**Background**

Hotels and office lobbies want a greeter that drives up to a guest, speaks, gestures and shows a menu. The product is a wheeled, human-shaped reception robot. It works unattended on hard indoor floors among adults and children. About 50 will be built a year. It is a middle-priced product: sound bought components are acceptable, but luxury is not.

**Goals**

- Stand 1.5 m tall, with a head, two arms and a touch menu on the body.
- Have twelve driven axes, so that it can travel, turn on the spot, turn and nod its head, and wave and point with both arms.
- Raise either arm forward to horizontal with 0.1 kg, a leaflet or key card, in the hand.
- Travel at 0.4 m/s or more.
- Run for 8 hours on one charge.
- Keep the whole menu below 1.3 m, so that seated guests can reach it.

**Constraints**

- Plan size with arms hanging: at most 600 x 600 mm.
- Mass: at most 50 kg, so that two people can lift it.
- Floors: ramps of 1:12, and square door sills of 8 mm crossed going forward.
- Stability: it must not fall at a tilt of 10 degrees in any direction and any pose, nor from a push at shoulder height of a fifth of its weight.
- Arms: a driven arm must yield at no more than 50 N at the hand. No moving joint may trap a finger.
- Travel: it must stop when it touches a person, and before a downward step. A stop button must be within reach.
- Supply: the operator's chargers serve batteries of 25.2 V nominal, 29.4 V full.
- Protection: IP20.
- Staff must be able to reach the battery without taking the robot apart.

---

**1. What the brief asks in newtons**

I plan for 45 kg, or 441 N.

- A 1:12 ramp asks 441 / 12 = 37 N of pull.
- A fifth of the weight is 88 N, applied about 1.15 m up.
- An arm is about 2.25 kg with its shoulder shaft. Its centre of mass lies above the elbow, which is 202 mm below the shoulder. Held level with 0.1 kg at 0.5 m, it asks at most 2.25 x 9.81 x 0.202 + 0.5 = 5.0 N m.

The twelve axes are two wheels, head pan and tilt, and four in each arm: shoulder pitch, shoulder roll, upper-arm twist and elbow.

**2. Driven wheels that stay on the floor**

Two 150 mm wheels near the middle turn the robot on the spot. Seven 50 mm castors share the weight.

Rigidly mounted wheels are simpler, but they fail at the foot of a ramp. The front castor, trailing 138 mm ahead of the axle, has then climbed 11.5 mm. With the rear pair still on the floor, the wheels would hang 11.5 x 249 / 387 = 7.4 mm in the air, and 8 mm in reverse. So each wheel hangs on a swing arm that drops 10 mm and rises 8.5 mm.

A 150 N spring acts 90 mm from the pivot and the axle is at 162 mm. That gives 83 N at the wheel, and the drive's own weight brings it to about 112 N. With the wheel 8 mm down, the 20 N/mm spring leaves 63 N. The pivot is low, at 52 mm, so braking unloads a wheel by only 52 / 162 = 0.32 N for each newton.

The 7 N m gearmotors give 2 x 7 / 0.075 = 187 N. At 60 rpm the speed is 0.47 m/s. An 8 mm sill asks 1.08 times the load on the castors. For the flank pair I estimate 135 N, so 146 N of pull. Grip is 2 x 112 x 0.7 = 157 N, and forward drive adds to it. Reversing takes some away.

**3. A steel spine inside loose skins**

Load-bearing shells would save a frame, but every seam and hatch would cut the load path, and service would mean taking the structure apart. Instead, a 12 mm steel plate lies low and a welded 40 x 40 x 3 tube stands on it, with a bent crossbeam on top.

With 88 N at the shoulder the tube's foot sees 88 x 1.06 = 93 N m. Over a section modulus of about 4,700 mm³ that is 20 MPa, against 235 at yield, and the top moves about 2 mm. The shells only hang on this frame.

**4. A shoulder that holds, then slips**

The large servo is rated at 3.2 N m, too little for the 5.0 N m of shoulder pitch. A 3.2 N m worm gearmotor with 26:52 spur gears gives about 6 N m, and it holds the arm without power.

A worm cannot be pushed back, so the large gear sits between friction linings. The disc spring's 930 N x 0.33 x 2 faces x 18 mm gives 11 N m, or 22 N at the hand of a stretched arm. A potentiometer on the shaft still knows the angle after a slip.

A hardened 6 mm pin ends the travel. With 100 N at the hand it takes 50 N m / 28.25 mm = 1,770 N, about 6 mm from its root, or about 480 MPa; steel of 60 HRC has a strength of over 2,000.

**5. Servos that give torque only**

- **Shoulder roll:** about 1.3 kg at 0.2 m plus the leaflet asks about 3.0 N m at 75 degrees, by estimate, against 3.2 rated. That is too close for guessed masses, and a bellows at the armpit will add drag, so an arm must be weighed and a balance spring worked out. Two bearings 49 mm apart carry the arm, so a slipping clutch loads each with 11 / 0.049 = 224 N and spares the servo's shaft.
- **Elbow and twist:** about 0.45 kg at 0.16 m plus the leaflet asks 1.0 N m, by estimate, against 1.2 rated. Both have bearings of their own.
- **Head tilt:** the same small servo. Its axis runs through the middle of the ball, so the head has little lever.
- **Head pan:** a stepper and a 4:1 belt leave the spindle hollow, with an 18 mm bore for cables. The axis is upright and lifts nothing.

**6. Gaps and fingers**

The shoulder cap ends in a dome about the roll axis, and the upper-arm cover follows it at 3 mm through the whole roll. The forearm is cut to a mitre on the side where the elbow folds. The armpit and the sides of the elbow's crook still close. There, current limits of 1.25 times rated torque should hold the squeeze to about 80 N and 40 N.

**7. Sensing the floor and the guest**

A soft switching edge stands 8 mm outside the bumper and trips at 15 N. It takes the enable off both wheel drivers, and they brake. With 157 / 1.22 = 128 N of grip, that takes at least 45 x 0.47² / (2 x 128) = 0.039 m. An arm raised forward reaches about 250 mm past this edge, so the computer must let the wheels turn only while both arms hang; this lock isn't in the model yet. Ten sonars look outward, and five drop sensors lean out to watch the floor outside the bumper. With a stop button on the back alone, a guest in front would have to reach round, so a second one sits below the display, 0.93 m up. Either drops the main contactor and shorts the wheel motors through resistors. That only slows a roll: unless gearbox drag proves to hold 1.4 N m at each wheel on a ramp, parking brakes must be added.

The 10.1 inch display leans back 15 degrees on the chest. The top of its picture is at 1.17 m.

**8. Processes for fifty sets a year**

- **Large shells:** vacuum-formed ABS, 3 mm. Injection moulds for so many different skins could not be paid back at this volume. The shells are split so that they go on round the column.
- **Small sculpted covers:** PA12, printed from powder. Bosses, lips and recesses then need no tooling.
- **Frame and brackets:** laser-cut sheet with plain bends, and a column of sawn tube welded to laser-cut plates.
- **Bearing housings, shafts and hubs:** turned. Forks are sawn from bar and milled.

**9. Bought parts and wiring**

Motors, servos, castors, bearings, computer, display, sensors and the 25.2 V, 20 Ah battery are bought. A 12 V, 25 A converter feeds the seven servos, which draw 20.3 A if all stall.

Looms climb the front of the column. Head and arm cables pass through the hollow shafts. The end stops keep anyone from winding them up.

**Assembly**

1. Fit bumpers, castors and wheel drives to the plate.
2. Add column, charging inlet, battery and electronics deck.
3. Lower knee ring and waist over the column.
4. Fit the cradle with computer and boards, then the crossbeam with its drives. Set each clutch to 11 N m on the bench.
5. Fit skirt, legs and trims, then collar and neck cover.
6. Build the arms from the shoulder down, then the head.
7. Hook the chest front up under the collar, fit the display, then hook up the chest back.

**Service**

- The heel cover comes off for the battery. The charging socket and main switch lie in a recess behind an opening in it, and stay on the frame.
- For computer, boards and shoulder drives, first the display comes off, then the chest halves.

**Check against the brief**

The model that follows has none of the changes asked for in this text, and all of them must be in it before release.

| Target | Verdict |
|---|---|
| 1.5 m tall, twelve axes | Met: 1,500 mm to the crown, 2 + 2 + 2 x 4 axes |
| 600 x 600 mm | Met: 544 wide over the hands, 534 deep |
| 50 kg | Met by estimate: 45 kg |
| 0.4 m/s | Met: 0.47 m/s |
| Arm level with 0.1 kg | Met: 5.0 of 6 N m |
| 1:12 ramp | Met: 8 of 10 mm drop at the foot, 8 of 8.5 mm rise at the crest, and 37 N of pull against 2 x 63 x 0.7 / 1.22 = 72 N of grip, reversing with the wheels dropped. To be tested: standing there without power |
| 8 mm sill, forward | To be tested: 146 N against 157 N of grip |
| 8 hours | To be tested: 504 Wh allows 63 W, and computer, display, fan and cameras take about 26 W, contactor and relay coils 10 W |
| 25.2 V chargers | Met in voltage: 25.2 V, 29.4 V full. The operator must be asked whether they keep to the socket's 7 A and can take its plug |
| Menu below 1.3 m | Met: 1.17 m |
| Tilt of 10 degrees | To be tested: I estimate a fall at about 12 |
| Push of 88 N | Missed: 441 x 0.138 / 1.15 = 53 N with castors trailing inward |
| Arm yields by 50 N | Missed with the elbow folded across the body: 11 N m over about 0.12 m is 90 N. Stretched, it yields at 22 N, but raised sideways to 75 degrees only at 11 / 0.21 = 52 N. When the arm comes down on someone, its weight adds up to 5 N m. So elbow and roll stops must keep the hand more than (11 + 5) / 50 = 0.32 m from the pitch axis, at the cost of much bend and lift in a wave; whether what is left still reads as one has to be tried |
| No trapped fingers | Missed at armpit and elbow crook. At the elbow the covers must be cut back, or the travel shortened, until no gap that admits a finger closes below 25 mm (ISO 13854). At the armpit even the bare servo and fork come that close, so a loose bellows must close it off down to where the hanging arm stands 25 mm clear; its drag on the roll servo has to be tested |
| Stops at touch and at steps | To be tested at steps. Missed at the switching edge, which is only 8 mm thick against at least 39 mm of braking: it must be made deeper or the robot slower near people. Missed for the arms too, since even hanging hands reach out beyond the edge. The edge must reach out past them; with an arm raised, the wheels stand still |
| Stop button, battery access | Met: one button is 0.93 m up on the front, the other 1.09 m up on the back, and the battery lies behind one cover |
| IP20 | To be tested |
| Middle price | Not costed: parts and work for 50 sets must be priced before release |

The push asks for the biggest change. Standing 88 N needs a support line 229 mm from the centre of mass. With 22 mm of trail each way and a 25 mm wheel radius, the base would be 596 mm wide before any bumper. So the narrower skirt must go: omni wheels, which have no trail, must stand further out in place of the castors, with the edge still inside 600 mm. How far out, with the wheel springs counted, has to be worked out, then ramp, sill and mass again.

Two more weak spots remain. On its wheel springs the robot begins to rock sideways at about 8 degrees, which the wider base must also cure. The servos have no brakes, so without power, as after a press on a stop button, an arm raised sideways sinks. The balance spring or a power-off brake must hold it.

design.py (build123d, millimetres) builds the pieces and their assembly, and ends with product, the parts list, where each made piece names the folder of its shop programs. Its other words: bodies: what moves as one, the first standing still; joins: how the copies of a body hold; joints: a tree, each at 0 in the pose drawn; stops: copies that meet at the end of a range; couples: gears, screws, belts and cables; rolls: how it runs on the floor; springs: their two ends; cables: drawn only; order: each copy with the way it comes from, and how far; show: about six seconds of the product at work; along: threaded on before the wire is fixed; yearly: how many are made in a year; spec: the ratings, loads, sizes and flows of such a product; drives: what moves each axis; tools: tool points with their payload. Part 1 of 5:

FILE: design.py
"""Reception greeter robot: a wheeled humanoid, 1.5 m tall, with twelve driven axes. It faces -y, and its left is +x."""

import math
from collections import defaultdict
from contextlib import contextmanager
from functools import cache

from build123d import *


# ---------------------------------------------------------------- sizes

# Sculpted skins. A row is: height, half width, depth in front, depth behind, fullness (2 is an ellipse), taper toward the back, centre across.
SKIRT = ((66, 202, 240, 270, 3.8, 0.42, 0), (110, 198, 236, 263, 3.7, 0.42, 0), (160, 181, 219, 239, 3.4, 0.42, 0), (210, 152, 184, 186, 3, 0.36, 0),
         (260, 128, 141, 135, 2.6, 0.22, 0), (320, 116, 108, 106, 2.4, 0.07, 0), (388, 110, 95, 97, 2.3, 0, 0))
LEGS = ((388, 110, 95, 97, 2.3, 0, 0), (450, 123, 99, 102, 2.4, 0, 0), (530, 134, 103, 108, 2.4, 0, 0), (620, 139, 106, 114, 2.4, 0, 0),
        (690, 138, 105, 114, 2.4, 0, 0), (735, 127, 100, 106, 2.4, 0, 0), (772, 107, 90, 93, 2.4, 0, 0))
WAIST = ((772, 107, 90, 93, 2.4, 0, 0), (790, 103, 87, 89, 2.4, 0, 0), (820, 108, 90, 90, 2.5, 0, 0), (885, 125, 97, 96, 2.6, 0, 0))
CHEST = ((815, 113, 95, 95, 2.5, 0, 0), (905, 136, 105, 103, 2.6, 0, 0), (985, 151, 113, 108, 2.7, 0, 0), (1070, 158, 117, 110, 2.8, 0, 0),
         (1130, 157, 114, 108, 2.8, 0, 0), (1170, 150, 103, 99, 2.7, 0, 0), (1198, 136, 84, 82, 2.5, 0, 0), (1212, 121, 70, 69, 2.3, 0, 0),
         (1222, 102, 59, 58, 2.2, 0, 0), (1232, 76, 49, 48, 2.1, 0, 0), (1241, 47, 41, 41, 2, 0, 0))
SHOULDER = ((8, 60, 60, 60, 2, 0, -2), (22, 54, 51, 51, 2.2, 0, -9), (38, 46.5, 37, 37, 2.9, 0, -14), (54, 44.5, 28.7, 28.7, 3.7, 0, -12.5), (64, 42.5, 28, 28, 4.2, 0, -11.5),
            (78, 39.5, 28, 28, 4.5, 0, -9.5), (94, 33, 28, 28, 4.5, 0, -8), (114, 21, 27.5, 27.5, 4.6, 0, -6.5))  # along the pitch axis; across is downward
UPPER_ARM = ((1001, 32.5, 33, 33, 2.1, 0, 0), (1024, 33.2, 35.8, 35.8, 2.3, 0, -0.3), (1054, 35, 37.5, 37.5, 2.5, 0, -1.7), (1080, 36.8, 38, 38, 2.6, 0, -3.4), (1110, 37.5, 38, 38, 2.7, 0, -4.5),
             (1140, 36.5, 38, 38, 3, 0, -5.3), (1165, 32, 38, 38, 3.5, 0, -7), (1185, 25, 37.5, 37.5, 4, 0, -11))
FOREARM = ((768, 25, 25, 25, 2, 0, 0), (800, 30.5, 30.5, 30.5, 2, 0, 0), (852, 35.5, 35.5, 35.5, 2, 0, 0), (925, 39, 38, 38, 2, 0, 0),
           (960, 37, 36.5, 36.5, 2.1, 0, 0), (986, 34.5, 34.5, 34.5, 2.1, 0, 0))
SHELL, WALL = 3, 2.5
SEAM, BOND, TAPE, TRIM = 0.4, 0.15, 0.2, 1.8  # gap between shells, bond line, room under a trim, how far a trim stands proud
PLAY, CHEST_PLAY = 0.3, 1.2  # round what slides into a sintered piece; between the formed chest and what hangs on the crossbeam

# Ranges of the axes, from the pose at rest
PAN_RANGE, TILT_RANGE, PITCH_RANGE, ROLL_RANGE, TWIST_RANGE, ELBOW_RANGE = (-60, 60), (-15, 15), (-20, 110), (0, 75), (-30, 100), (0, 90)

# Screws
PITCH = {2: 0.4, 2.5: 0.45, 3: 0.5, 4: 0.7, 5: 0.8, 6: 1, 8: 1.25, 10: 1.5}
CLEAR = {2: 2.4, 2.5: 2.9, 3: 3.4, 4: 4.5, 5: 5.5, 6: 6.6, 8: 9}
CAP_HEAD = {2: (3.8, 1.5), 2.5: (4.5, 2), 3: (5.5, 2.5), 4: (7, 3), 5: (8.5, 4), 6: (10, 5), 8: (13, 6)}  # ISO 4762: head, key
SINKS, SHELL_SINK = {2: 4.5, 2.5: 5.6, 3: 6.7, 4: 9}, 6.4  # countersinks for ISO 10642 and for the 3 mm shell screws
DOWEL, GLUE_PLAY = (4, 12), 0.02  # ISO 2338, bonded into a reamed hole
DOWEL_SEAT, DOWEL_HOLE = DOWEL[0] + GLUE_PLAY, DOWEL[0] + 0.2
PILOT, CLINCH_HOLE, STANDOFF_HOLE = 2.3, 5.4, 4.2
BEARINGS = {"6004": (20, 27, 42, 12), "6805": (25, 28.8, 37, 7), "F6802": (15, 18, 24, 5), "F6705": (25, 27, 32, 4), "F6706": (30, 32, 37, 4)}  # bore, inner ring, outside, width
BEARING_FLANGES = {"F6802": (26.5, 1.1), "F6705": (34, 1), "F6706": (39, 1)}
RING_FIT = 0.02  # an outer ring's seat is N7
CIRCLIP_GROOVE, CIRCLIP_T = {20: 19, 25: 23.9}, 1.2  # DIN 471

# Chassis
PLATE_Z, CHASSIS_T, PLATE_T = 70, 12, 6
FLOOR = PLATE_Z + CHASSIS_T
PLATE_CORNERS = ((246, -218, 72), (159, 108, 80), (77, 244, 60))  # x, y, radius
AXLE_Y, WHEEL_D, WHEEL_W, WHEEL_X = -30, 150, 30, 123
AXLE_Z = WHEEL_D / 2
MOTOR_X, MOTOR_SIDE, MOTOR_L, MOTOR_PCD, MOTOR_PILOT, MOTOR_SHAFT = 112, 80, 99, 94, 36, 10
SWING_T, SWING_INNER_X, SWING_Y, SWING_Z = 4, 50, (-206, -82), (31, 62)
PIVOT_BLOCK = (55, 40, 28)
PIVOT_Y, PIVOT_Z, PIVOT_D, BUSH_D = -192, 52, 10, 12  # low and far ahead of the axle: braking takes only 0.32 N off a wheel for each N
PIVOT_BOLTS, PIVOT_DOWELS = [(x, y) for x in (-11, 11) for y in (-14, 14)], [(x, 13) for x in (-21, 21)]
SWING_MID = (SWING_INNER_X + MOTOR_X + SWING_T) / 2
SPRING_Y, SPRING_D, SPRING_WIRE, SPRING_FREE, SPRING_COILS = -102, 22, 3, 42.5, 6  # 150 N, so that each wheel bears 112 N; at 20 N/mm its push fades as the robot leans
SPRING_Z = SWING_Z[0] + SWING_T
SPRING_L = PLATE_Z - SPRING_Z
GUIDE_L, GUIDE_SLOT, BUMP_L, SWING_RANGE = 45, (14, 9), 30, (-3.53, 3)  # a wheel drops 10 and rises 8.5
CASTORS = [(s * x, y) for x, y in ((188, -161), (146, 98), (63, 197)) for s in (1, -1)] + [(0, -190)]  # under the toes, the flanks and the heel, and ahead between the toes
CASTOR_D, CASTOR_TRAIL, CASTOR_HEAD, CASTOR_ARCH = 50, 22, 36, (101, 53)
GROMMET_D, GROMMETS = 16, [(35, -186), (-35, -186), (140, -178), (-140, -178), (112, 112), (-112, 112), (0, 218)]
BATTERY, BATTERY_Y, BATTERY_PAD, SHEET = (134, 102, 94), 140, (110, 18, 3), 2
STRAP_H = BATTERY[2] + SHEET + 2  # squeezes the foam pad by a third
TRAY_BOLTS, STRAP_BOLTS = [(s * 82, 106) for s in (1, -1)], [(s * 87, BATTERY_Y) for s in (1, -1)]
DECK_POSTS, DECK_POST_L = [(s * x, y) for x, y in ((108, -158), (100, 38)) for s in (1, -1)], 60
DECK_Z = FLOOR + DECK_POST_L
DECK_UNITS = {"Wheel driver": ((58, 84, 24), [(82, -28), (-82, -28)]), "Converter": ((54, 52, 26), [(68, -124)]), "Servo converter": ((74, 52, 32), [(-64, -124)]),
              "Contactor": ((40, 40, 44), [(4, -124)]), "Fuse block": ((48, 62, 28), [(0, -42)])}  # size, places
PLATE_UNITS = {"Sensor hub": ((60, 56, 22), [(0, -130)]), "Brake relay": ((28, 30, 30), [(146, -140), (-146, -140)]), "Battery fuses": ((30, 44, 24), [(-105, 75)])}  # these lie across
UNIT_EAR = 6  # from a unit's case to its two screws; all boxed units share one form

# Column
COLUMN, COLUMN_WALL, COLUMN_Y = 40, 3, 45
FOOT, FOOT_Y, FOOT_BOLTS = (120, 66), 52, [(x, y) for x in (-46, 46) for y in (30, 73)]
COLUMN_CAP, COLUMN_CAP_Y, CAP_BOLTS = (80, 46), 47, [(x, y) for x in (-31, 31) for y in (35, 59)]
FOOT_DOWELS, CAP_DOWELS = [(x, 57) for x in (-46, 46)], [(x, COLUMN_CAP_Y) for x in (-31, 31)]
GUSSET = (36, 70, 4)
BRACKET_T, BRACKET_REACH, BRACKET_DROPS = 4, 66, (22, 42)
RING_BOLTS = [(x, COLUMN_Y + y) for x in (-56, 56) for y in (-11, 11)]
CRADLE_BOLTS, TIE_Z = (996, 1118), (310, 520, 710)

# Skirt, legs and waist
BUMPER_Z, SKIRT_Z, KNEE_Z, LEG_Z, HIP_Z, WAIST_TOP, HEEL_Y = 30, 66, 388, 410, 772, 880, 125
KNEE_DEPTH = 2  # the band lies in a groove
BUMPER_PROUD, BUMPER_WALL = 4, 3.5
BUMPER_LUGS = {-1: (-85, -62, -25), 1: (15, 28, 60)}  # degrees round the skin, front and rear half
SWITCHING_EDGE = (8, 10)
EDGE_Z, EDGE_LEADS = SKIRT_Z - SEAM - SWITCHING_EDGE[1] / 2, {-1: -83, 1: 100}  # where each half's lead goes in
SONARS, SONAR_D, SONAR_Z = {-1: (-80, -45, -10), 1: (72, 40)}, 16, 44  # two on each flank watch where toe and heel swing
DROP_SENSORS = {-1: (-56, 236), 1: (33, 147, 90)}  # they watch the floor outside the bumper, about 100 beyond the castors on their own tracks
DROP_INSET, DROP_Z, DROP_LEAN, DROP_PITCH = 15.5, 47, 35, 24
SKIRT_SCREWS, SHIN_SCREWS = [(79, -5), (79, 15.5), (378, 80)], [(79, -77), (378, -86)]  # height, degrees round the skin
HEEL_SCREWS, HEEL_LIP_SCREW, HEEL_LIP = [(80, 42), (80, 90), (80, 138)], (215, 45), (92, 230)
LEG_SCREWS, BELLY_SCREWS = [(420, 80), (760, 80)], [(420, -86), (760, -78)]
INLET, INLET_Y, INLET_Z, SWITCH_X, SOCKET_X = (78, 42), 232, 120, 20, -18  # a recess in the heel for main switch and charging socket
INLET_BOLTS = [(x, 218) for x in (-40, 40)]
SHIN_EDGE = ((102, 66), (64, 125), (39, 178), (19, 244), (14, 330), (14, 388))
BELLY_EDGE = ((14, 410), (17, 480), (22, 547), (34, 625), (44, 660), (60, 684), (82, 702), (98, 724), (108, 748), (112, 772))
TOE_TURN, TOE_EDGE = -29, ((-156, 66), (-143, 136), (-101, 184), (-50, 202), (5, 186), (48, 136), (62, 66))
DEPTH_CAMERA, DEPTH_CAMERA_Y, DEPTH_CAMERA_Z, DEPTH_CAMERA_BOW = (174, 38, 17), -93, 796, 20
DEPTH_CAMERA_BOLTS = [(x, -68) for x in (-28, 28)]

# Chest
CHEST_Z, CHEST_TOP, ARCH_Z, ARCH_R = 819, 1222, 868, 158
SLOT, SLOT_Z = (66, 13), 975
FRONT_STOP_Z = 935  # high enough for its contacts to pass over the waist when the chest is unhooked
CHEST_LIP, CHEST_LIP_SCREWS = (915, 1055), [(930, 20), (1040, 20)]
CHEST_SCREWS = {-1: [(1041, -74), (1129, -74)], 1: [(903, 74), (1127, 75)]}  # from inside, into screen housing and back panel
SCREEN = Location((0, -156, 1106), (75, 0, 0))
HOUSING, DISPLAY, PICTURE = (276, 170, 30), (236, 154, 13), (217, 136)
DISPLAY_BOLTS = (-70, 70)
SCREEN_POSTS, POST_D, CRADLE_Y = [(x, z) for x in (-70, 70) for z in (1055, 1115)], 14, -62
SCREEN_CABLE_Z, SCREEN_CABLE_D = 1085, 30
CRADLE_X, CRADLE_Z = 55, (826, 1040, 1130)
COMPUTER, COMPUTER_Z, VESA = (100, 100, 36), 1055, 75
BOARD, BOARD_Z, BOARD_HOLES, BOARD_T, BOARD_LIFT = (100, 104), 936, (86, 94), 1.6, 8
SOCKETS = {"right pad": (-29.5, 45), "stepper": (0, 45), "home": (13, 45), "left pad": (29.5, 45), "left motor": (44, 22), "right motor": (-44, 22),
           "left angle": (44, 0), "right angle": (-44, 0), "computer": (44, -20), "24 V": (26, -45), "bus": (13, -45), "servo bus": (-26, -45)}  # on the motion board
SERVO_BOARD, SERVO_BOARD_Z, SERVO_BOARD_HOLES = (100, 48), 854, (86, 36)
SERVO_SOCKETS = {"right roll": (-30, 17), "right arm": (-15, 17), "head": (0, 17), "left arm": (15, 17), "left roll": (30, 17), "12 V": (0, -8.6), "link": (-26, -16)}
BACK_PANEL, BACK_WINDOW, BACK_Z, BACK_Y = (170, 236), (146, 210), 1015, 126
BACK_POSTS, BACK_PLATE_T = [(x, z) for x in (-54, 54) for z in (930, 1100)], 4
SPEAKERS, SPEAKER, SPEAKER_PITCH, FAN_Z, FAN, FAN_PITCH, STOP_Z, BOSS_H = [(x, 1020) for x in (-34, 34)], 52, 42, 950, 60, 50, 1088, 7

# Crossbeam and neck
BEAM_Z, BEAM_T, BEAM_HALF = 1182, 4, 55
NECK_HOUSING = dict(bearing="6805", body=45, length=30, shoulder=33, pcd=64, bolts=(15, 165, 270))
SHOULDER_HOUSING = dict(bearing="6004", body=54, length=36, shoulder=36, pcd=63, bolts=(45, 135, 225, 315))
FLANGE_D, FLANGE_T = 72, 5
NECK_BELT = dict(pitch=2, teeth=(80, 20), width=6, distance=56.8, cord=0.25)  # GT2, 220 long
BELT_SLOT = (-1.5, 5)  # the stepper slides in until the belt passes over its pulley's flange, and out to tension it
NECK_BELT_Z, NECK_POST_L = 1198, 50
STOP_PIN, STOP_PIN_Z = (6, 24), 1222  # meets the neck posts just past the range, so that no hand winds up the cables
NEMA_17, NEMA_PITCH, NEMA_PILOT = 42.3, 31, 22
SPINDLE_Z, SPINDLE_D, SPINDLE_SEAT, SPINDLE_BORE = (1152, 1211, 1300), 32, 28, 18
SPINDLE_BOLTS, DIMPLE = [(x, y) for x in (-7.5, 7.5) for y in (-10, 10)], (4.1, 1)
HOME_R, HOME_BOLT_R, HOME_T = 20.5, 31, 4
COLLAR, COLLAR_Z, COLLAR_TOP, NECK_D = (100, 82), 1196, 1242, 78

# Head
HEAD_R, HEAD_UP, HEAD_DOWN, HEAD_Z = 123, 132, 111, 1366
VISOR_EDGE = ((0, 43), (45, 41), (72, 29), (84, -2), (77, -34), (48, -59), (0, -67))  # from the tilt axis
VISOR_T, VISOR_LAP, VISOR_BACK = 2, 3, -72
CROWN_D, CROWN_LEAN, LENS_Z = 148, 22, 73
EAR_X, EAR_D, EAR_H, EAR_CAP_D, EAR_CAP_H, EAR_BOLTS = 112, 110, 12, 100, 15, 52
FACE_Y, FACE_BOLTS = -56, [(s * x, z) for x, z in ((44, 64), (46, -75)) for s in (1, -1)]
HEAD_BRACKET_T, HEAD_BRACKET_BOLTS, CAMERA_BOLTS = 3, [(40, z) for z in (-8, 8)], (-10, 10)
TILT_CRADLE, TILT_BASE, TILT_PILOT, SHIELD_EAR = (25, 40), 6, (SPINDLE_D + 0.1, 2), 3
SHIELD_R, SHIELD_HALF = HEAD_DOWN - WALL - 1, (25, 72)  # shuts the spindle's slot from inside at every tilt
FACE_BOARD, FACE_BOARD_Z, FACE_BOARD_HOLES, FACE_SOCKET = (124, 62), -8, (96, 50), (0, -25)

# Arms. The shoulder's own frame has z along the pitch axis and x downward.
SHOULDER_RISE = 15
SHOULDER_AT = Location((142, 0, 1147), (0, 90 - SHOULDER_RISE, 0))
ROLL_S, BEAM_S = 74, -44
RING_D, RING_BORE, RING_T = 136, 82, 7
RING_POSTS = [(x, s * y) for x, y in ((-4, 46.5), (31, 36)) for s in (1, -1)]
SHAFT_END, SHAFT_D, SHAFT_BORE, SHAFT_FLANGE, SHAFT_FACE, SHAFT_PILOT = -88, 25, 14, (45, 11), -4, (18, 3)
SENSOR_PCD, SENSOR_T, SENSOR_FLAT = 48, 10, 9.3
MODULE, GEAR_TEETH, PINION_TEETH, BACKLASH, GEAR_W, PINION_W = 1.5, 52, 26, 0.1, 8, 10
PINION_X = MODULE * (GEAR_TEETH + PINION_TEETH) / 2
LINING_T, PRESSURE_WASHER, WASHER_FLAT, CLUTCH_NUT, CLUTCH_PITCH = 1.5, (50, 3), 11, (38, 7), 1.5  # the gear slips at 11 N m, which is 22 N at the hand
DISC_SPRING, DISC_FITTED = (50, 25.4, 1.25), 2.4  # DIN 2093 C, 2.85 high when free: 930 N
WORM_HOLES, WORM_SHAFT, WORM_KEY = [(x, y) for x in (-13, 35) for y in (-15, 15)], 8, (3, 5.4)  # keyway to DIN 6885: width, reach from the axis
BRIDGE_T, BRIDGE_S, BRIDGE_HALF, BRIDGE_BOLT_Y = 3, -13.5, (16, 24), 39
FORK, FORK_BASE, FORK_BOLTS, PLUG_NOTCH = (45, 45), 10, [(x, y) for x in (-11, 11) for y in (-10, 10)], (14, 6)
BEARING_PLATE, BEARING_PLATE_T, BEARING_PLATE_S, END_PLAY = (47, 43), 3, (6, 32), 0.1  # its widths at the screws and round the bearing
STOP_PIN_S, STOP_PIN_TURNS, STOP_TURNS, STOP_BUFFER = -9.5, {1: 90, -1: 0}, (-23, 113), (10, 10)  # the pin's buffer meets the ends of the stop plate's window just past the range
STOP_PLATE, STOP_PLATE_T, STOP_WINDOW = (-31, 41.5, 53), 8, (24, 33.5)  # its top, bottom and half width; the window's radii
STOP_POSTS, STOP_SPACER = [(x, y) for x in (-18, 18) for y in (-44, 44)], (12, 6.4, 30)
# The servos' cases, horns and holes are those of the XM540 and the XM430; sides: the holes' distances from the axis, and across
ROLL_SERVO = dict(length=58.5, width=33.5, height=44, nose=13.75, horn=2.6, horn_d=26, pcd=22, horn_screw=2.5, sides=(4, 36), across=16)
SMALL_SERVO = dict(length=46.5, width=28.5, height=34, nose=11.25, horn=2, horn_d=20.5, pcd=16, horn_screw=2, sides=(4, 28), across=12)
SERVO_SCREW, SERVO_THREAD, SERVO_SOCKET, SOCKET_BACK, CHEEK_T = 2.5, 4, (12.5, 4.5, 7), 18, 5.5
ARM_X, TWIST_Z, BAND_Z, ELBOW_Z, WRIST_Z, CUFF_Z, HAND_Z = 232, 1000, 986, 964, (848, 857), 768, 758
ROLL_AT = (SHOULDER_AT * Pos(0, 0, ROLL_S)).position - Vector(ARM_X, 0, 0)
LINK_T, LINK_END, UPPER_LINK_END, SPACER_T, LOWER_LINK_Y = 3, 14, 16, 2, 25
DOME_R, DOME_HALF, DOME_CORNER, DOME_GAP = 46, 28.2, 12, 3  # the shoulder cap ends in a dome about the roll axis, which the arm's cover follows too closely for a finger
DOME_TURNS, DOME_WINDOW = (-38, 205), 44  # degrees from the pitch axis toward the armpit; the cables' window stays under the cover at every roll
ROLL_POST, ROLL_POST_PCD, ROLL_POST_TURN = (5, 3, 5), 49, 64  # on each upper arm plate; it ends the roll just past the range, before the cover reaches the cables
ROLL_STOP, ROLL_SLOT = (27, 8.5, 15), (6, -2, 79)  # the bearing plate's corner that it meets: reach, flank and back; its slot in the cap: width and rolls
MITRE = (35, 38)  # its depth under the elbow's axis and its slope, which leave a finger room when the elbow is folded
TWIST_D, TWIST_FLAT, TWIST_BLOCK_Z, TWIST_TOP, TWIST_SERVO_Z = 60, 22, 1012, 1036, 1095
TWIST_CRADLE_BOLTS = [(12, y) for y in (-20, 20)]
LINK_BOLTS, UPPER_BOLT_Z, LOWER_BOLT_Z = (-6, 6), 1028, 870
HUB_Z, HUB_FLANGE, HUB_BORE, HUB_PCD, HUB_END = 1006, (38, 5), 20.5, 32, 3
TWIST_PIN, TWIST_PIN_Z, TWIST_PIN_TURNS, TWIST_STOP_TURNS = (4, 32), 1046, {1: 10, -1: 80}, (-23, 113)  # meets the cradle's lugs just past the range, so that no hand winds up the cables
TWIST_CRADLE_BORE, TWIST_LUGS = 34, (26.2, 12)  # the lugs' inner diameter and height
ELBOW_D, BAND_D = 62, 65
ELBOW_BEARING_Y, ELBOW_RECESS, HORN_PILOT, HORN_PLAY, HORN_HOLE = 19.5, 52, 1.5, 0.04, 8
WRIST_BLOCK, WRIST_BOLTS, LEAD_HOLE = (30, 2 * LOWER_LINK_Y, 20), [(x, 0) for x in (-9.5, 9.5)], 10
HAND, HAND_COVER, HAND_PAD, WRIST_D, SPIGOT_D, HAND_SCREW_Z = (54, 66, 90), (60, 80, 13), (35, 3), 38, 30, 778

UP, DOWN = (Align.CENTER, Align.CENTER, Align.MIN), (Align.CENTER, Align.CENTER, Align.MAX)
X, Y, Z = Vector(1, 0, 0), Vector(0, 1, 0), Vector(0, 0, 1)
CUT, KEEP = Mode.SUBTRACT, Mode.INTERSECT
SIDES = {"left": 1, "right": -1}


# ---------------------------------------------------------------- skins and features

@cache
def bends_of(rows):
    """Second derivatives of the natural spline through the rows."""
    steps, bends = [b[0] - a[0] for a, b in zip(rows, rows[1:])], [[0] * 7 for _ in rows]
    for _ in range(30):
        for k, (h, g) in enumerate(zip(steps, steps[1:]), 1):
            bends[k] = [(6 * ((c - b) / g - (b - a) / h) - h * p - g * q) / (2 * (h + g)) for a, b, c, p, q in zip(*rows[k - 1:k + 2], bends[k - 1], bends[k + 1])]
    return bends


def outer_point(rows, z, turn):
    """The skin at height z, turn degrees round from +x."""
    k = min(max(sum(r[0] <= z for r in rows) - 1, 0), len(rows) - 2)
    h = rows[k + 1][0] - rows[k][0]
    t = (z - rows[k][0]) / h
    cube = lambda f: max(f, 0) ** 3 - f if f <= 1 else 2 * (f - 1)
    _, wide, front, back, n, taper, middle = (a + t * (b - a) + h * h / 6 * (cube(1 - t) * p + cube(t) * q) for a, b, p, q in zip(*rows[k:k + 2], *bends_of(rows)[k:k + 2]))
    c, s = math.cos(math.radians(turn)), math.sin(math.radians(turn))
    r = (abs(c) ** n + abs(s) ** n) ** (-1 / n)
    return Vector(middle + wide * r * c * (1 - taper * r * s), (back if s > 0 else front) * r * s, z)


def on_skin(rows, z, turn, inset=0):
    """The point at height z that lies inset under the skin, and the skin's normal there."""
    source = z
    for _ in range(6 if inset else 1):
        p = outer_point(rows, source, turn)
        normal = (outer_point(rows, source, turn + 0.05) - outer_point(rows, source, turn - 0.05)).cross(outer_point(rows, source + 0.05, turn) - p).normalized()
        source = z + inset * normal.Z
    p -= normal * inset
    return Vector(p.X, p.Y, z), normal


@cache
def skin(rows, z0, z1, inset=0):
    """The solid inside a skin between two heights, lofted through sections at even steps along its flank."""
    heights = [z0 + (z1 - z0) * k / 200 for k in range(201)]
    flank = [on_skin(rows, z, -60, inset)[0] for z in heights]
    run = [sum((b - a).length for a, b in zip(flank, flank[1:k + 1])) for k in range(0, 201)]
    count = min(max(round(run[-1] / 16), 4), 30)
    levels = [min(zip(run, heights), key=lambda e: abs(e[0] - run[-1] * k / count))[1] for k in range(count + 1)]
    return Solid.make_loft([Wire([Edge.make_spline([on_skin(rows, z, 37.5 + 7.5 * k, inset)[0] for k in range(48)], periodic=True, parameters=list(range(49)))]) for z in levels])


def layer(rows, z0, z1, outer, inner):
    """What lies between two depths under a skin."""
    return skin(rows, z0, z1, outer) - skin(rows, z0 - 1, z1 + 1, inner)


def facing(point, normal):
    return Plane(origin=point, z_dir=normal).location


def seat(rows, z, turn):
    return facing(*on_skin(rows, z, turn))


def both_sides(spots):
    return [(z, t) for z, turn in spots for t in (turn, 180 - turn)]


def around(pcd, turns):
    return [(pcd / 2 * math.cos(math.radians(t)), pcd / 2 * math.sin(math.radians(t))) for t in turns]


def square(pitch, across=None):
    return [(x * pitch / 2, y * (across or pitch) / 2) for x in (-1, 1) for y in (-1, 1)]


def block(x0, x1, y0, y1, z0, z1, mode=Mode.ADD):
    with Locations(((x0 + x1) / 2, (y0 + y1) / 2, (z0 + z1) / 2)):
        Box(abs(x1 - x0), abs(y1 - y0), abs(z1 - z0), mode=mode)


def rod(d, z0, z1, mode=Mode.ADD):
    with Locations((0, 0, (z0 + z1) / 2)):
        Cylinder(d / 2, abs(z1 - z0), mode=mode)


def bore(d, depth):
    rod(d, 0, -depth, CUT)


def tapped(d, depth):
    """A blind thread, drilled three pitches deeper."""
    bore(d, depth)
    bore(d - PITCH[d], depth + 3 * PITCH[d])


def countersunk(head, depth, d=3):
    r = CLEAR[d] / 2
    add(turned([(0, 1), (0, -depth), (r, -depth), (r, r - head / 2), (head / 2 + 1, 1)]), mode=CUT)


def holes(d, spots):
    with Locations(*spots):
        Circle(d / 2, mode=CUT)


def lead_in(plane, half, reach, slope=1.5):
    """Flares a gap of twice that half width along the plane's x, whose mouth lies at the plane's origin and opens toward its y."""
    with BuildSketch(plane) as flare:
        Polygon((-half, -4 * slope), (half, -4 * slope), (half + slope, 0), (half + slope, 20), (-half - slope, 20), (-half - slope, 0), align=None)
    extrude(flare.sketch, amount=reach, both=True, mode=CUT)


def shell_bosses(rows, spots):
    """Bosses behind a lip, for the screws of the shell that lies on it."""
    with Locations(*[seat(rows, *spot) for spot in spots]):
        rod(9, -SHELL - 1.2, -14)
        bore(PILOT, 15)


def gear_outline(teeth):
    """Involute teeth of 20 degrees, one of them on +x."""
    r, angle = MODULE * teeth / 2, math.radians(20)
    base, root, tip = r * math.cos(angle), r - 1.25 * MODULE, r + MODULE
    involute = lambda radius: math.tan(a := math.acos(min(1, base / radius))) - a
    half = lambda radius: math.degrees((math.pi * MODULE / 2 - BACKLASH) / 2 / r + involute(r) - involute(radius))
    radii = [max(base, root) + (tip - max(base, root)) * k / 4 for k in range(5)]
    at = lambda radius, turn: around(2 * radius, [turn])[0]
    with BuildSketch() as outline:
        with BuildLine():
            for turn in [360 * k / teeth for k in range(teeth)]:
                for s in (-1, 1):
                    Spline(*[at(radius, turn + s * half(radius)) for radius in radii])
                    if root < base:
                        Line(at(root, turn + s * half(root)), at(base, turn + s * half(root)))
                ThreePointArc(at(tip, turn - half(tip)), at(tip, turn), at(tip, turn + half(tip)))
                ThreePointArc(at(root, turn + half(root)), at(root, turn + 180 / teeth), at(root, turn + 360 / teeth - half(root)))
        make_face()
    return outline.sketch


def turned(outline):
    """A solid of revolution about z, from its (radius, z) corners."""
    with BuildPart() as part:
        with BuildSketch(Plane.XZ):
            Polygon(*outline, align=None)
        revolve(axis=Axis.Z)
    return part.part


def bent(line, t, plane):
    """The section of a bent sheet, from the corners of its middle line. The inside radius is the thickness."""
    corners = [Vector(p) for p in line]
    lefts = [Z.cross(b - a).normalized() for a, b in zip(corners, corners[1:])]
    mitres = [(a + b) / (1 + a.dot(b)) * t / 2 for a, b in zip(lefts[:1] + lefts, lefts + lefts[-1:])]
    with BuildSketch(plane) as section:
        Polygon(*[p - m for p, m in zip(corners, mitres)], *[p + m for p, m in zip(corners, mitres)][::-1], align=None)
        for corner, mitre, before, after in zip(corners[1:], mitres[1:], lefts, lefts[1:]):
            inward = mitre * math.copysign(1, before.cross(after).Z)
            for at, radius in ((corner + inward, t), (corner - inward, 2 * t)):
                fillet(section.vertices().sort_by_distance(at)[0], radius)
    return section.sketch


def mirrored_outline(edge, plane):
    """A face between a smooth edge and its mirror image."""
    other = [(-x, z) for x, z in edge]
    with BuildSketch(plane) as outline:
        with BuildLine():
            Spline(*edge)
            Spline(*other)
            Line(edge[0], other[0])
            Line(edge[-1], other[-1])
        make_face()
    return outline.sketch


# ---------------------------------------------------------------- chassis and column

def lug_spots(half):
    spots = [on_skin(SKIRT, SKIRT_Z, turn, 31)[0] for turn in BUMPER_LUGS[half]]
    return [(s * round(p.X), round(p.Y)) for p in spots for s in (1, -1)]


def unit_bolts(name):
    (_, length, _), spots = (DECK_UNITS | PLATE_UNITS)[name]
    way = Y if name in DECK_UNITS else X
    return [(x + way.X * reach, y + way.Y * reach) for x, y in spots for reach in (length / 2 + UNIT_EAR, -length / 2 - UNIT_EAR)]


def at_pivots(spots):
    return [(s * SWING_MID + x, PIVOT_Y + y) for s in (1, -1) for x, y in spots]


CHASSIS_THREADS = {10: CASTORS, 8: FOOT_BOLTS, 6: [(s * SWING_MID, SPRING_Y) for s in (1, -1)],
                   4: DECK_POSTS + TRAY_BOLTS + STRAP_BOLTS + INLET_BOLTS + [spot for name in PLATE_UNITS for spot in unit_bolts(name)]}


@cache
def make_chassis_plate():
    with BuildPart() as plate:
        with BuildSketch() as outline:
            Polygon(*[(x, y) for x, y, _ in PLATE_CORNERS], *[(-x, y) for x, y, _ in PLATE_CORNERS[::-1]], align=None)
            for _, y, radius in PLATE_CORNERS:
                fillet([v for v in outline.vertices() if abs(v.Y - y) < 0.01 and any(abs(abs(v.X) - c[0]) < 0.01 for c in PLATE_CORNERS)], radius)
            with BuildSketch(mode=CUT) as wells:  # for motors and wheels
                for s in (1, -1):
                    with Locations((s * (WHEEL_X + 9) / 2, AXLE_Y)):
                        Rectangle(WHEEL_X - 9, MOTOR_SIDE + 18)
                    with Locations((s * (WHEEL_X + 11), AXLE_Y)):
                        Rectangle(WHEEL_W + 20, WHEEL_D + 12)
                fillet(wells.vertices(), 5)
            tabs = [on_skin(SKIRT, *spot, 3)[0] for spot in both_sides(SKIRT_SCREWS[1:2])]
            holes(28, [(at.X, at.Y) for at in tabs])  # notches for the rear bumper's tabs
            for d, spots in CHASSIS_THREADS.items():
                holes(d, spots)
            holes(GROMMET_D, GROMMETS)
            holes(CLEAR[4], lug_spots(-1) + lug_spots(1))
            holes(CLEAR[5], at_pivots(PIVOT_BOLTS))
            holes(DOWEL_HOLE, at_pivots(PIVOT_DOWELS))
            holes(DOWEL_SEAT, FOOT_DOWELS)
        extrude(amount=CHASSIS_T)
    return plate.part


@cache
def make_left_swing_arm():
    """A channel under the plate, whose outer leg runs on to carry the motor."""
    t, (front, rear), (low, high), half = SWING_T, SWING_Y, SWING_Z, MOTOR_SIDE / 2 + 3
    inner, outer, floor = SWING_INNER_X + t / 2, MOTOR_X + t / 2, low + t / 2
    with BuildPart() as arm:
        extrude(bent([(inner, high), (inner, floor), (outer, floor), (outer, high)], t, Plane.XZ.offset(-rear)), amount=rear - front, dir=-Y)
        with BuildSketch(Plane.YZ.offset(MOTOR_X)):
            with Locations((AXLE_Y, AXLE_Z)):
                RectangleRounded(2 * half, 2 * half, 6)
            Polygon((rear - 24, low + 10), (AXLE_Y, low + 10), (AXLE_Y, AXLE_Z + 25), (AXLE_Y - half, AXLE_Z + 25), (rear - 24, high), align=None)
        extrude(amount=t)
        with BuildSketch(Plane.XY.offset(floor)):
            with Locations((SWING_MID, SPRING_Y)):
                SlotOverall(*GUIDE_SLOT, rotation=90)
        extrude(amount=t, both=True, mode=CUT)
        with BuildSketch(Plane.YZ):
            with Locations((PIVOT_Y, PIVOT_Z)):
                Circle(PIVOT_D / 2)
            with Locations((AXLE_Y, AXLE_Z)):
                Circle(MOTOR_PILOT / 2 + 0.15)
                with PolarLocations(MOTOR_PCD / 2, 4, 45):
                    Circle(CLEAR[5] / 2)
        extrude(amount=WHEEL_X, mode=CUT)
    return arm.part


@cache
def make_right_swing_arm():
    return mirror(make_left_swing_arm(), Plane.YZ)


PIVOT_AXIS = PIVOT_Z - PLATE_Z + PIVOT_BLOCK[2] / 2


@cache
def make_pivot_block():
    long, _, high = PIVOT_BLOCK
    with BuildPart() as part:
        Box(*PIVOT_BLOCK)
        with Locations(facing((long / 2, 0, PIVOT_AXIS), X)):
            bore(BUSH_D, long)
        chamfer(part.edges().filter_by(GeomType.CIRCLE), 0.5)
        with Locations(*[(x, y, high / 2) for x, y in PIVOT_BOLTS]):
            tapped(5, 15)
        with Locations(*[(x, y, high / 2) for x, y in PIVOT_DOWELS]):
            bore(DOWEL_SEAT, high)
    return part.part


PIN_GRIP = MOTOR_X + SWING_T - SWING_INNER_X + 0.6
PIN_R = (PIVOT_D - 0.05) / 2
PIN_OUTLINE = [(0, -PIN_GRIP - 4), (PIN_R - 0.8, -PIN_GRIP - 4), (PIN_R, -PIN_GRIP - 3.2), (PIN_R, 0), (7.5, 0), (7.5, 2.5), (7, 3), (0, 3)]


@cache
def make_pivot_pin():
    with BuildPart() as pin:
        add(turned(PIN_OUTLINE))
        rod(PIVOT_D, -PIN_GRIP, -PIN_GRIP - 1.1, CUT)
        rod(8, -PIN_GRIP, -PIN_GRIP - 1.1)  # groove for a DIN 6799 clip
    return pin.part


@cache
def make_battery_tray():
    half = BATTERY[1] / 2 + 0.3 + SHEET / 2
    with BuildPart() as tray:
        extrude(bent([(-half, 16), (-half, SHEET / 2), (half, SHEET / 2), (half, 16)], SHEET, Plane.YZ), amount=60, both=True)
        with BuildSketch():
            with Locations((0, TRAY_BOLTS[0][1] - BATTERY_Y)):
                RectangleRounded(2 * TRAY_BOLTS[0][0] + 18, 20, 5)
            holes(CLEAR[4], [(x, y - BATTERY_Y) for x, y in TRAY_BOLTS])
        extrude(amount=SHEET)
    return tray.part


@cache
def make_battery_strap():
    half, top, toe = BATTERY[0] / 2 + 0.3 + SHEET / 2, STRAP_H + SHEET / 2, STRAP_BOLTS[0][0] + 9
    with BuildPart() as strap:
        extrude(bent([(-toe, SHEET / 2), (-half, SHEET / 2), (-half, top), (half, top), (half, SHEET / 2), (toe, SHEET / 2)], SHEET, Plane.XZ), amount=10, both=True)
        with Locations(*[(x, 0, SHEET) for x, _ in STRAP_BOLTS]):
            bore(CLEAR[4], SHEET)
    return strap.part


@cache
def make_deck():
    with BuildPart() as deck:
        with BuildSketch() as outline:
            Polygon((-118, -170), (118, -170), (118, 48), (66, 48), (66, 10), (-66, 10), (-66, 48), (-118, 48), align=None)
            fillet(outline.vertices(), 8)
            holes(CLEAR[4], DECK_POSTS)
            holes(CLINCH_HOLE, [spot for name in DECK_UNITS for spot in unit_bolts(name)])
        extrude(amount=SHEET)
    return deck.part


COLUMN_Z = (FLOOR + PLATE_T, BEAM_Z - BEAM_T - PLATE_T)
BRACKET_BOLTS = [z - drop for z in (KNEE_Z, HIP_Z) for drop in BRACKET_DROPS]


@cache
def make_column():
    with BuildPart() as tube:
        with BuildSketch(Plane.XY.offset(COLUMN_Z[0])):
            RectangleRounded(COLUMN, COLUMN, 2 * COLUMN_WALL)
            RectangleRounded(COLUMN - 2 * COLUMN_WALL, COLUMN - 2 * COLUMN_WALL, COLUMN_WALL, mode=CUT)
        extrude(amount=COLUMN_Z[1] - COLUMN_Z[0])
        with Locations(*[facing((COLUMN / 2, 0, z), X) for z in BRACKET_BOLTS], *[facing((0, COLUMN / 2, z), Y) for z in CRADLE_BOLTS]):
            bore(CLEAR[5], COLUMN)
    return tube.part


@cache
def make_column_foot():
    with BuildPart() as foot:
        with BuildSketch():
            with Locations((0, FOOT_Y)):
                RectangleRounded(*FOOT, 6)
            holes(CLEAR[8], FOOT_BOLTS)
            holes(DOWEL_HOLE, FOOT_DOWELS)
            holes(20, [(0, COLUMN_Y)])  # vent
        extrude(amount=PLATE_T)
    return foot.part


@cache
def make_column_cap():
    with BuildPart() as cap:
        with BuildSketch():
            with Locations((0, COLUMN_CAP_Y)):
                RectangleRounded(*COLUMN_CAP, 4)
            holes(6, CAP_BOLTS)
            holes(DOWEL_SEAT, CAP_DOWELS)
        extrude(amount=PLATE_T)
    return cap.part


@cache
def make_gusset():
    wide, high, t = GUSSET
    with BuildPart() as gusset:
        with BuildSketch():
            Polygon((6, 0), (wide, 0), (wide, 6), (6, high), (0, high), (0, 6), align=None)
        extrude(amount=t)
    return gusset.part


@cache
def make_shell_bracket():
    t, x = BRACKET_T, (COLUMN + BRACKET_T) / 2
    with BuildPart() as bracket:
        extrude(bent([(x, -BRACKET_DROPS[1] - 10), (x, -t / 2), (BRACKET_REACH, -t / 2)], t, Plane.XZ), amount=COLUMN / 2, both=True)
        with Locations(*[facing((x + t, 0, -drop), X) for drop in BRACKET_DROPS]):
            bore(CLEAR[5], 2 * t)
        with Locations(*[(x, y - COLUMN_Y) for x, y in RING_BOLTS if x > 0]):
            bore(4, t)
    return bracket.part


# ---------------------------------------------------------------- bumper, skirt, legs and waist

def plan(inset):
    """The skirt's outline at its hem, laid on the floor."""
    with BuildSketch() as outline:
        add(Face(Wire([Edge.make_spline([on_skin(SKIRT, SKIRT_Z, 37.5 + 7.5 * k)[0] - Z * SKIRT_Z - plan_normal(37.5 + 7.5 * k) * inset for k in range(48)], periodic=True)])))
    return outline.sketch


def plan_normal(turn):
    normal = on_skin(SKIRT, SKIRT_Z, turn)[1]
    return Vector(normal.X, normal.Y, 0).normalized()


def hem_frame(turn):
    """On the floor under the hem, with x outward."""
    return Plane(on_skin(SKIRT, SKIRT_Z, turn)[0] - Z * SKIRT_Z, x_dir=plan_normal(turn), z_dir=Z).location


def sonar_seats(half):
    return [hem_frame(t) * facing((BUMPER_PROUD - 1.2, 0, SONAR_Z), X) for turn in SONARS[half] for t in (turn, 180 - turn)]


def edge_lead(half):
    return hem_frame(EDGE_LEADS[half]) * facing((BUMPER_PROUD, 0, EDGE_Z), X)


def drop_seats(half):
    """They look down and outward, under the bumper's edge."""
    return [hem_frame(turn) * Plane((-DROP_INSET, 0, DROP_Z), x_dir=Y, z_dir=(-Z).rotate(Axis.Y, -DROP_LEAN)).location for turn in DROP_SENSORS[half]]


DROP_BOLTS = [(s * DROP_PITCH / 2, 0) for s in (1, -1)]


def bumper(half):
    """The front (-1) or rear (1) half of the band under the skirt, with lugs for the plate and tabs for the shells."""
    top, spots = SKIRT_Z - SEAM, [s for s in both_sides(SKIRT_SCREWS + SHIN_SCREWS) + HEEL_SCREWS if s[0] < 100 and half * math.sin(math.radians(s[1])) > 0]
    with BuildPart() as band:
        extrude(Pos(0, 0, BUMPER_Z) * plan(-BUMPER_PROUD), amount=top - BUMPER_Z, dir=Z)
        chamfer(band.faces().sort_by(Axis.Z)[0].edges(), 1.5)
        extrude(Pos(0, 0, BUMPER_Z) * plan(BUMPER_WALL - BUMPER_PROUD), amount=top - BUMPER_Z - 3, dir=Z, mode=CUT)
        extrude(Pos(0, 0, BUMPER_Z) * plan(15), amount=SKIRT_Z, dir=Z, mode=CUT)
        with Locations(*drop_seats(half)), Locations(*DROP_BOLTS):
            block(-4.5, 4.5, -4.5, 20.3, 0, -10)
            bore(PILOT, 10)
        block(-300, 300, half * SEAM / 2, half * 300, 0, top, KEEP)
        for (x, y), turn in zip(lug_spots(half), [t for turn in BUMPER_LUGS[half] for t in (turn, 180 - turn)]):
            with Locations(Plane((x, y, 0), x_dir=plan_normal(turn), z_dir=Z).location):
                block(0, 29 + BUMPER_PROUD, -5, 5, top - 10.5, top - 0.5)
                rod(14, PLATE_Z - 14, PLATE_Z)
                rod(2.8, PLATE_Z - 14, PLATE_Z, CUT)
        for z, turn in spots:
            point, normal = on_skin(SKIRT, z, turn)
            with Locations(Plane(point, x_dir=Z.cross(normal), z_dir=normal).location):
                block(-7, 7, top - z - 1.5, 7, -SHELL - 0.7, -13.5)
                rod(7, -SHELL - 0.12, -8)
                bore(PILOT, 14)
        with Locations(*sonar_seats(half)):
            rod(SONAR_D + 5, 0, -8)
            bore(SONAR_D + 2 * BOND, 8)
            rod(SONAR_D + 3.6, 0, 3, CUT)  # it lies flush
        with Locations(edge_lead(half)):
            rod(5, 1, -16, CUT)
        if half > 0:
            with Locations(*CASTORS[2:4]):  # the flank castors swivel in arches
                rod(CASTOR_ARCH[0], 0, CASTOR_ARCH[1], CUT)
                rod(CASTOR_HEAD + 10, 0, PLATE_Z, CUT)
    return band.part


@cache
def make_front_bumper():
    return bumper(-1)


@cache
def make_rear_bumper():
    return bumper(1)


@cache
def make_switching_edge(half):
    thick, high = SWITCHING_EDGE
    with BuildPart() as edge:
        extrude(Pos(0, 0, EDGE_Z - high / 2) * plan(-BUMPER_PROUD - thick), amount=high, dir=Z)
        fillet(edge.faces().filter_by(Plane.XY).edges(), 4)
        extrude(plan(-BUMPER_PROUD - BOND), amount=PLATE_Z, dir=Z, mode=CUT)
        block(-300, 300, half * SEAM / 2, half * 300, 0, PLATE_Z, KEEP)
    return edge.part


def shell_holes(rows, spots, proud=0):
    with Locations(*[seat(rows, *spot) * Pos(0, 0, proud) for spot in spots]):
        countersunk(SHELL_SINK, 2 * SHELL)


def holes_under_trim(rows, spots):
    with Locations(*[seat(rows, *spot) for spot in spots]):
        rod(CLEAR[3], 1, -2 * SHELL, CUT)


@cache
def make_left_skirt():
    with BuildPart() as shell:
        add(layer(SKIRT, SKIRT_Z, KNEE_Z - SEAM, 0, SHELL))
        block(SEAM / 2, 300, -300, HEEL_Y, 0, 500, KEEP)
        shell_holes(SKIRT, SKIRT_SCREWS)
        holes_under_trim(SKIRT, SHIN_SCREWS)
    return shell.part


@cache
def make_right_skirt():
    return mirror(make_left_skirt(), Plane.YZ)


@cache
def make_heel_cover():
    """The battery hatch"""
    with BuildPart() as shell:
        add(layer(SKIRT, SKIRT_Z, KNEE_Z - SEAM, 0, SHELL))
        block(-300, 300, HEEL_Y + SEAM, 300, 0, 500, KEEP)
        shell_holes(SKIRT, HEEL_SCREWS + both_sides([HEEL_LIP_SCREW]))
        with BuildSketch(Plane.XZ):
            with Locations((0, INLET_Z)):
                RectangleRounded(*INLET, 12)
        extrude(amount=-300, mode=CUT)
    return shell.part


@cache
def make_left_heel_lip():
    """Bonded behind the skirt's edge."""
    with BuildPart() as lip:
        add(layer(SKIRT, *HEEL_LIP, SHELL + BOND, SHELL + WALL))
        block(0, 300, HEEL_Y - 16, HEEL_Y + 26, 0, 500, KEEP)
        shell_bosses(SKIRT, [HEEL_LIP_SCREW])
    return lip.part


@cache
def make_right_heel_lip():
    return mirror(make_left_heel_lip(), Plane.YZ)


@cache
def make_inlet_housing():
    (wide, high), back = INLET, INLET_Y - WALL
    with BuildPart() as part:
        with BuildSketch(Plane.XZ.offset(-back)):
            with Locations((0, INLET_Z)):
                RectangleRounded(wide + 2 * WALL + 2, high + 2 * WALL + 2, 14)
        extrude(amount=-50)
        add(skin(SKIRT, SKIRT_Z, KNEE_Z, SHELL + 1), mode=KEEP)
        for x, y in INLET_BOLTS:
            with Locations((x, y, FLOOR)):
                block(-6, 6, -7, INLET_Y - y + 8, 0, 4)
                block(-6, 6, back - y, INLET_Y - y + 8, 0, INLET_Z - FLOOR - 6)
                rod(CLEAR[4], 0, 4, CUT)
        with BuildSketch(Plane.XZ.offset(-INLET_Y)):
            with Locations((0, INLET_Z)):
                RectangleRounded(wide + 2, high + 2, 12)
        extrude(amount=-50, mode=CUT)
        for x, d in ((SWITCH_X, 23), (SOCKET_X, 16.2)):
            with Locations(facing((x, INLET_Y, INLET_Z), Y)):
                bore(d, WALL)
    return part.part


@cache
def make_left_leg():
    with BuildPart() as shell:
        add(layer(LEGS, LEG_Z + SEAM, HIP_Z - SEAM, 0, SHELL))
        block(SEAM / 2, 300, -300, 300, 0, 900, KEEP)
        shell_holes(LEGS, LEG_SCREWS)
        holes_under_trim(LEGS, BELLY_SCREWS)
    return shell.part


@cache
def make_right_leg():
    return mirror(make_left_leg(), Plane.YZ)


@cache
def make_shin_strip():
    """Hides the skirt's front seam, and shares its four screws."""
    with BuildPart() as strip:
        add(layer(SKIRT, SKIRT_Z + SEAM, KNEE_Z - SEAM, -TRIM, -TAPE))
        extrude(mirrored_outline(SHIN_EDGE, Plane.XZ), amount=300, dir=-Y, mode=KEEP)
        shell_holes(SKIRT, both_sides(SHIN_SCREWS), TRIM)
    return strip.part


@cache
def make_belly_panel():
    """Hides the legs' front seam, and shares their four screws."""
    with BuildPart() as panel:
        add(layer(LEGS, LEG_Z + SEAM, HIP_Z - SEAM, -TRIM, -TAPE))
        extrude(mirrored_outline(BELLY_EDGE, Plane.XZ.offset(28)), amount=200, dir=-Y, mode=KEEP)
        add(skin(LEGS, LEG_Z - 1, HIP_Z + 1, -0.6) & Solid.make_box(10, 150, HIP_Z + 2, Plane((-5, -150, 0))), mode=CUT)  # relief over the sawn edges
        shell_holes(LEGS, both_sides(BELLY_SCREWS), TRIM)
    return panel.part


@cache
def make_left_toe_cap():
    """A kick guard, taped to its half of the skirt."""
    with BuildPart() as cap:
        add(layer(SKIRT, SKIRT_Z + SEAM, KNEE_Z - SEAM, -TRIM, -TAPE))
        with BuildSketch(Plane.YZ.rotated((0, 0, TOE_TURN)).offset(150)):
            with BuildLine():
                Spline(*TOE_EDGE)
                Line(TOE_EDGE[0], TOE_EDGE[-1])
            make_face()
        extrude(amount=200, dir=Vector(1, 0, 0).rotate(Axis.Z, TOE_TURN), mode=KEEP)
    return cap.part


@cache
def make_right_toe_cap():
    return mirror(make_left_toe_cap(), Plane.YZ)


def ring_floor(z):
    """The opening for column and looms in a ring's floor, and the holes for its brackets."""
    with BuildPart() as cutter:
        with BuildSketch(Plane.XY.offset(z - 1)):
            with Locations((0, 14)):
                RectangleRounded(COLUMN_CAP[0] + 10, 118, 8)
            with Locations(*RING_BOLTS):
                Circle(CLEAR[4] / 2)
        extrude(amount=SHELL + 2)
    return cutter.part

@cache
def make_knee_ring():
    lip, back = SHELL + 0.12, SHELL + WALL
    with BuildPart() as ring:
        add(skin(LEGS, KNEE_Z, LEG_Z, KNEE_DEPTH))
        add(skin(LEGS, LEG_Z - 1, LEG_Z + 18, lip))
        add(skin(LEGS, KNEE_Z + SHELL, LEG_Z + 19, back), mode=CUT)
        add(layer(SKIRT, KNEE_Z - 18, KNEE_Z + 1, lip, back))
        add(ring_floor(KNEE_Z), mode=CUT)
        shell_bosses(SKIRT, [s for s in both_sides(SKIRT_SCREWS + SHIN_SCREWS) if s[0] > 300])
        shell_bosses(LEGS, [s for s in both_sides(LEG_SCREWS + BELLY_SCREWS) if s[0] < 600])
    return ring.part


def camera_plan(grow):
    """The depth camera from above: its front is bowed."""
    half, front, back = DEPTH_CAMERA[0] / 2 + grow, DEPTH_CAMERA_Y, DEPTH_CAMERA_Y + DEPTH_CAMERA[1] + grow
    with BuildSketch() as outline:
        with BuildLine():
            ThreePointArc((-half, front + DEPTH_CAMERA_BOW), (0, front), (half, front + DEPTH_CAMERA_BOW))
            Polyline((half, front + DEPTH_CAMERA_BOW), (half, back), (-half, back), (-half, front + DEPTH_CAMERA_BOW))
        make_face()
    return outline.sketch


@cache
def make_waist():
    high = DEPTH_CAMERA[2] / 2
    with BuildPart() as waist:
        add(skin(WAIST, HIP_Z, WAIST_TOP))
        add(skin(WAIST, HIP_Z + SHELL, WAIST_TOP + 1, WALL), mode=CUT)
        add(layer(LEGS, HIP_Z - 22, HIP_Z + 1, SHELL + 0.12, SHELL + WALL))
        add(ring_floor(HIP_Z), mode=CUT)
        shell_bosses(LEGS, [s for s in both_sides(LEG_SCREWS + BELLY_SCREWS) if s[0] > 600])
        extrude(Pos(0, 1, DEPTH_CAMERA_Z) * camera_plan(WALL), amount=high + WALL, both=True)  # the camera's brow
        for shift in (0, -10):
            extrude(Pos(0, shift, DEPTH_CAMERA_Z - high - 0.3) * camera_plan(0.3), amount=2 * high + 0.3, dir=Z, mode=CUT)
        with Locations(*[(x, y, DEPTH_CAMERA_Z + high + WALL) for x, y in DEPTH_CAMERA_BOLTS]):
            bore(CLEAR[3], WALL)
        with Locations(facing((0, DEPTH_CAMERA_Y + DEPTH_CAMERA[1], DEPTH_CAMERA_Z), -Y)):
            bore(14, 6)
    return waist.part


# ---------------------------------------------------------------- torso

def shoulder_frame(s):
    return Rot(0, 0, 90 - 90 * s) * SHOULDER_AT


def beam_leg(along):
    """A point on the middle line of the crossbeam's left leg, so far below the pitch axis."""
    p = (SHOULDER_AT * Pos(along, 0, BEAM_S - BEAM_T / 2)).position
    return p.X, p.Z


STEPPER_Y, BEAM_CABLE_HOLE = -NECK_BELT["distance"], (56, 30)
STEPPER_BOLTS = [(x, STEPPER_Y + y) for x, y in square(NEMA_PITCH)]
NECK_POSTS = around(NECK_HOUSING["pcd"], NECK_HOUSING["bolts"])
SHOULDER_BOLTS = around(SHOULDER_HOUSING["pcd"], SHOULDER_HOUSING["bolts"])
WORM_BOLTS, BRIDGE_BOLTS = [(PINION_X + x, y) for x, y in WORM_HOLES], [(PINION_X, s * BRIDGE_BOLT_Y) for s in (1, -1)]
PINION_SEAT = BEARINGS["F6802"][2] - RING_FIT / 2  # K7, for the thin ring
PINION_FLANGE = BEARING_FLANGES["F6802"][1]


def on_legs(spots):
    return [shoulder_frame(s) * Pos(x, y, BEAM_S) for s in (1, -1) for x, y in spots]


@cache
def make_crossbeam():
    top, (x, z) = BEAM_Z - BEAM_T / 2, beam_leg(WORM_BOLTS[-1][0] + 10)
    corner = x - (top - z) * math.tan(math.radians(SHOULDER_RISE))
    with BuildPart() as beam:
        extrude(bent([(-x, z), (-corner, top), (corner, top), (x, z)], BEAM_T, Plane.XZ), amount=BEAM_HALF, both=True)
        with BuildSketch(Plane.XY.offset(BEAM_Z)):
            with Locations((0, -5)):
                RectangleRounded(COLUMN_CAP[0] + 4, 154, 10)
        extrude(amount=-BEAM_T)
        for d, spots in ((NECK_HOUSING["body"] + 0.3, [(0, 0)]), (4, NECK_POSTS), (CLEAR[6], CAP_BOLTS), (DOWEL_HOLE, CAP_DOWELS), (GROMMET_D, [BEAM_CABLE_HOLE])):
            with Locations(*[(x, y, BEAM_Z) for x, y in spots]):
                bore(d, BEAM_T)
        for d, spots in ((SHOULDER_HOUSING["body"] + 0.2, [(0, 0)]), (4, SHOULDER_BOLTS + BRIDGE_BOLTS), (6, STOP_POSTS), (PINION_SEAT, [(PINION_X, 0)]), (CLEAR[4], WORM_BOLTS[2:])):
            with Locations(*[at * Pos(0, 0, 1) for at in on_legs(spots)]):
                bore(d, BEAM_T + 2)
        with Locations(*on_legs(WORM_BOLTS[:2])):
            countersunk(SINKS[4], BEAM_T + 1, 4)
        with BuildSketch(Plane((0, STEPPER_Y + sum(BELT_SLOT) / 2, BEAM_Z), x_dir=Y, z_dir=Z)):
            for d, spots in ((NEMA_PILOT + 0.3, [(0, 0)]), (CLEAR[3], square(NEMA_PITCH))):
                with Locations(*spots):
                    SlotCenterToCenter(BELT_SLOT[1] - BELT_SLOT[0], d)
        extrude(amount=-BEAM_T, mode=CUT)
    return beam.part


@cache
def make_pinion_bridge():
    """Holds the pinion's outer bearing."""
    foot, top, leg, toe = BEAM_S + BRIDGE_T / 2, BRIDGE_S + BRIDGE_T / 2, BRIDGE_HALF[1] + BRIDGE_T / 2, BRIDGE_BOLT_Y + 7
    with BuildPart() as bridge:
        extrude(bent([(-toe, foot), (-leg, foot), (-leg, top), (leg, top), (leg, foot), (toe, foot)], BRIDGE_T, Plane.YZ), amount=BRIDGE_HALF[0], both=True)
        with Locations((0, 0, BRIDGE_S + BRIDGE_T)):
            bore(PINION_SEAT, BRIDGE_T)
        with Locations(*[(0, y, BEAM_S + BRIDGE_T) for _, y in BRIDGE_BOLTS]):
            bore(CLEAR[4], BRIDGE_T)
    return bridge.part


GEAR_S = SHAFT_FACE - SHAFT_FLANGE[1] - LINING_T - GEAR_W
PINION_S, PINION_BORE = GEAR_S - (PINION_W - GEAR_W) / 2, WORM_SHAFT + 0.2
PINION_R, JOURNAL_R, JOURNAL_ENDS = MODULE * (PINION_TEETH / 2 + 1), BEARINGS["F6802"][0] / 2, (BEAM_S - 2.8, BRIDGE_S + BRIDGE_T + 1)
PINION_SHOULDERS = (BEAM_S + PINION_FLANGE, BRIDGE_S - PINION_FLANGE - 0.4)  # with end play for the bent bridge
PINION_OUTLINE = [(JOURNAL_R - 0.4, JOURNAL_ENDS[0]), (JOURNAL_R, JOURNAL_ENDS[0] + 0.4), (JOURNAL_R, PINION_SHOULDERS[0]), (9, PINION_SHOULDERS[0]), (9, PINION_S), (PINION_R, PINION_S),
                  (PINION_R, PINION_S + PINION_W), (9, PINION_S + PINION_W), (9, PINION_SHOULDERS[1]), (JOURNAL_R, PINION_SHOULDERS[1]), (JOURNAL_R, JOURNAL_ENDS[1] - 0.4), (JOURNAL_R - 0.4, JOURNAL_ENDS[1])]


@cache
def make_pinion():
    """Runs in two ball bearings of its own. Its bore floats on the motor's keyed shaft, whose bush so takes no tooth load."""
    with BuildPart() as pinion:
        add(turned([(0, JOURNAL_ENDS[0]), *[(min(r, 9), s) for r, s in PINION_OUTLINE if r < PINION_R], (0, JOURNAL_ENDS[1])]))
        extrude(Pos(0, 0, PINION_S) * gear_outline(PINION_TEETH), amount=PINION_W, dir=Z)
        rod(PINION_BORE, *JOURNAL_ENDS, CUT)
        block(0, WORM_KEY[1], -WORM_KEY[0] / 2, WORM_KEY[0] / 2, *JOURNAL_ENDS, CUT)
    return pinion.part


GEAR_BORE = [(SHAFT_D / 2 + 0.03 + flare, z) for flare, z in ((0.4, 0), (0, 0.4), (0, GEAR_W - 0.4), (0.4, GEAR_W))]


@cache
def make_shoulder_gear():
    """Gripped between two friction linings, so that it slips before a guest or the worm is hurt."""
    with BuildPart() as gear:
        extrude(gear_outline(GEAR_TEETH), amount=GEAR_W, dir=Z)
        add(turned([(0, 0), *GEAR_BORE, (0, GEAR_W)]), mode=CUT)
    return gear.part


@cache
def make_pressure_washer():
    """Its flat keeps the slip off spring and nut."""
    with BuildPart() as washer:
        with BuildSketch():
            Circle(PRESSURE_WASHER[0] / 2)
            with BuildSketch(mode=CUT):
                Circle(SHAFT_D / 2 + 0.1)
                with Locations((WASHER_FLAT + 0.1, 0)):
                    Rectangle(5, SHAFT_D, align=(Align.MIN, Align.CENTER), mode=CUT)
        extrude(amount=PRESSURE_WASHER[1])
    return washer.part
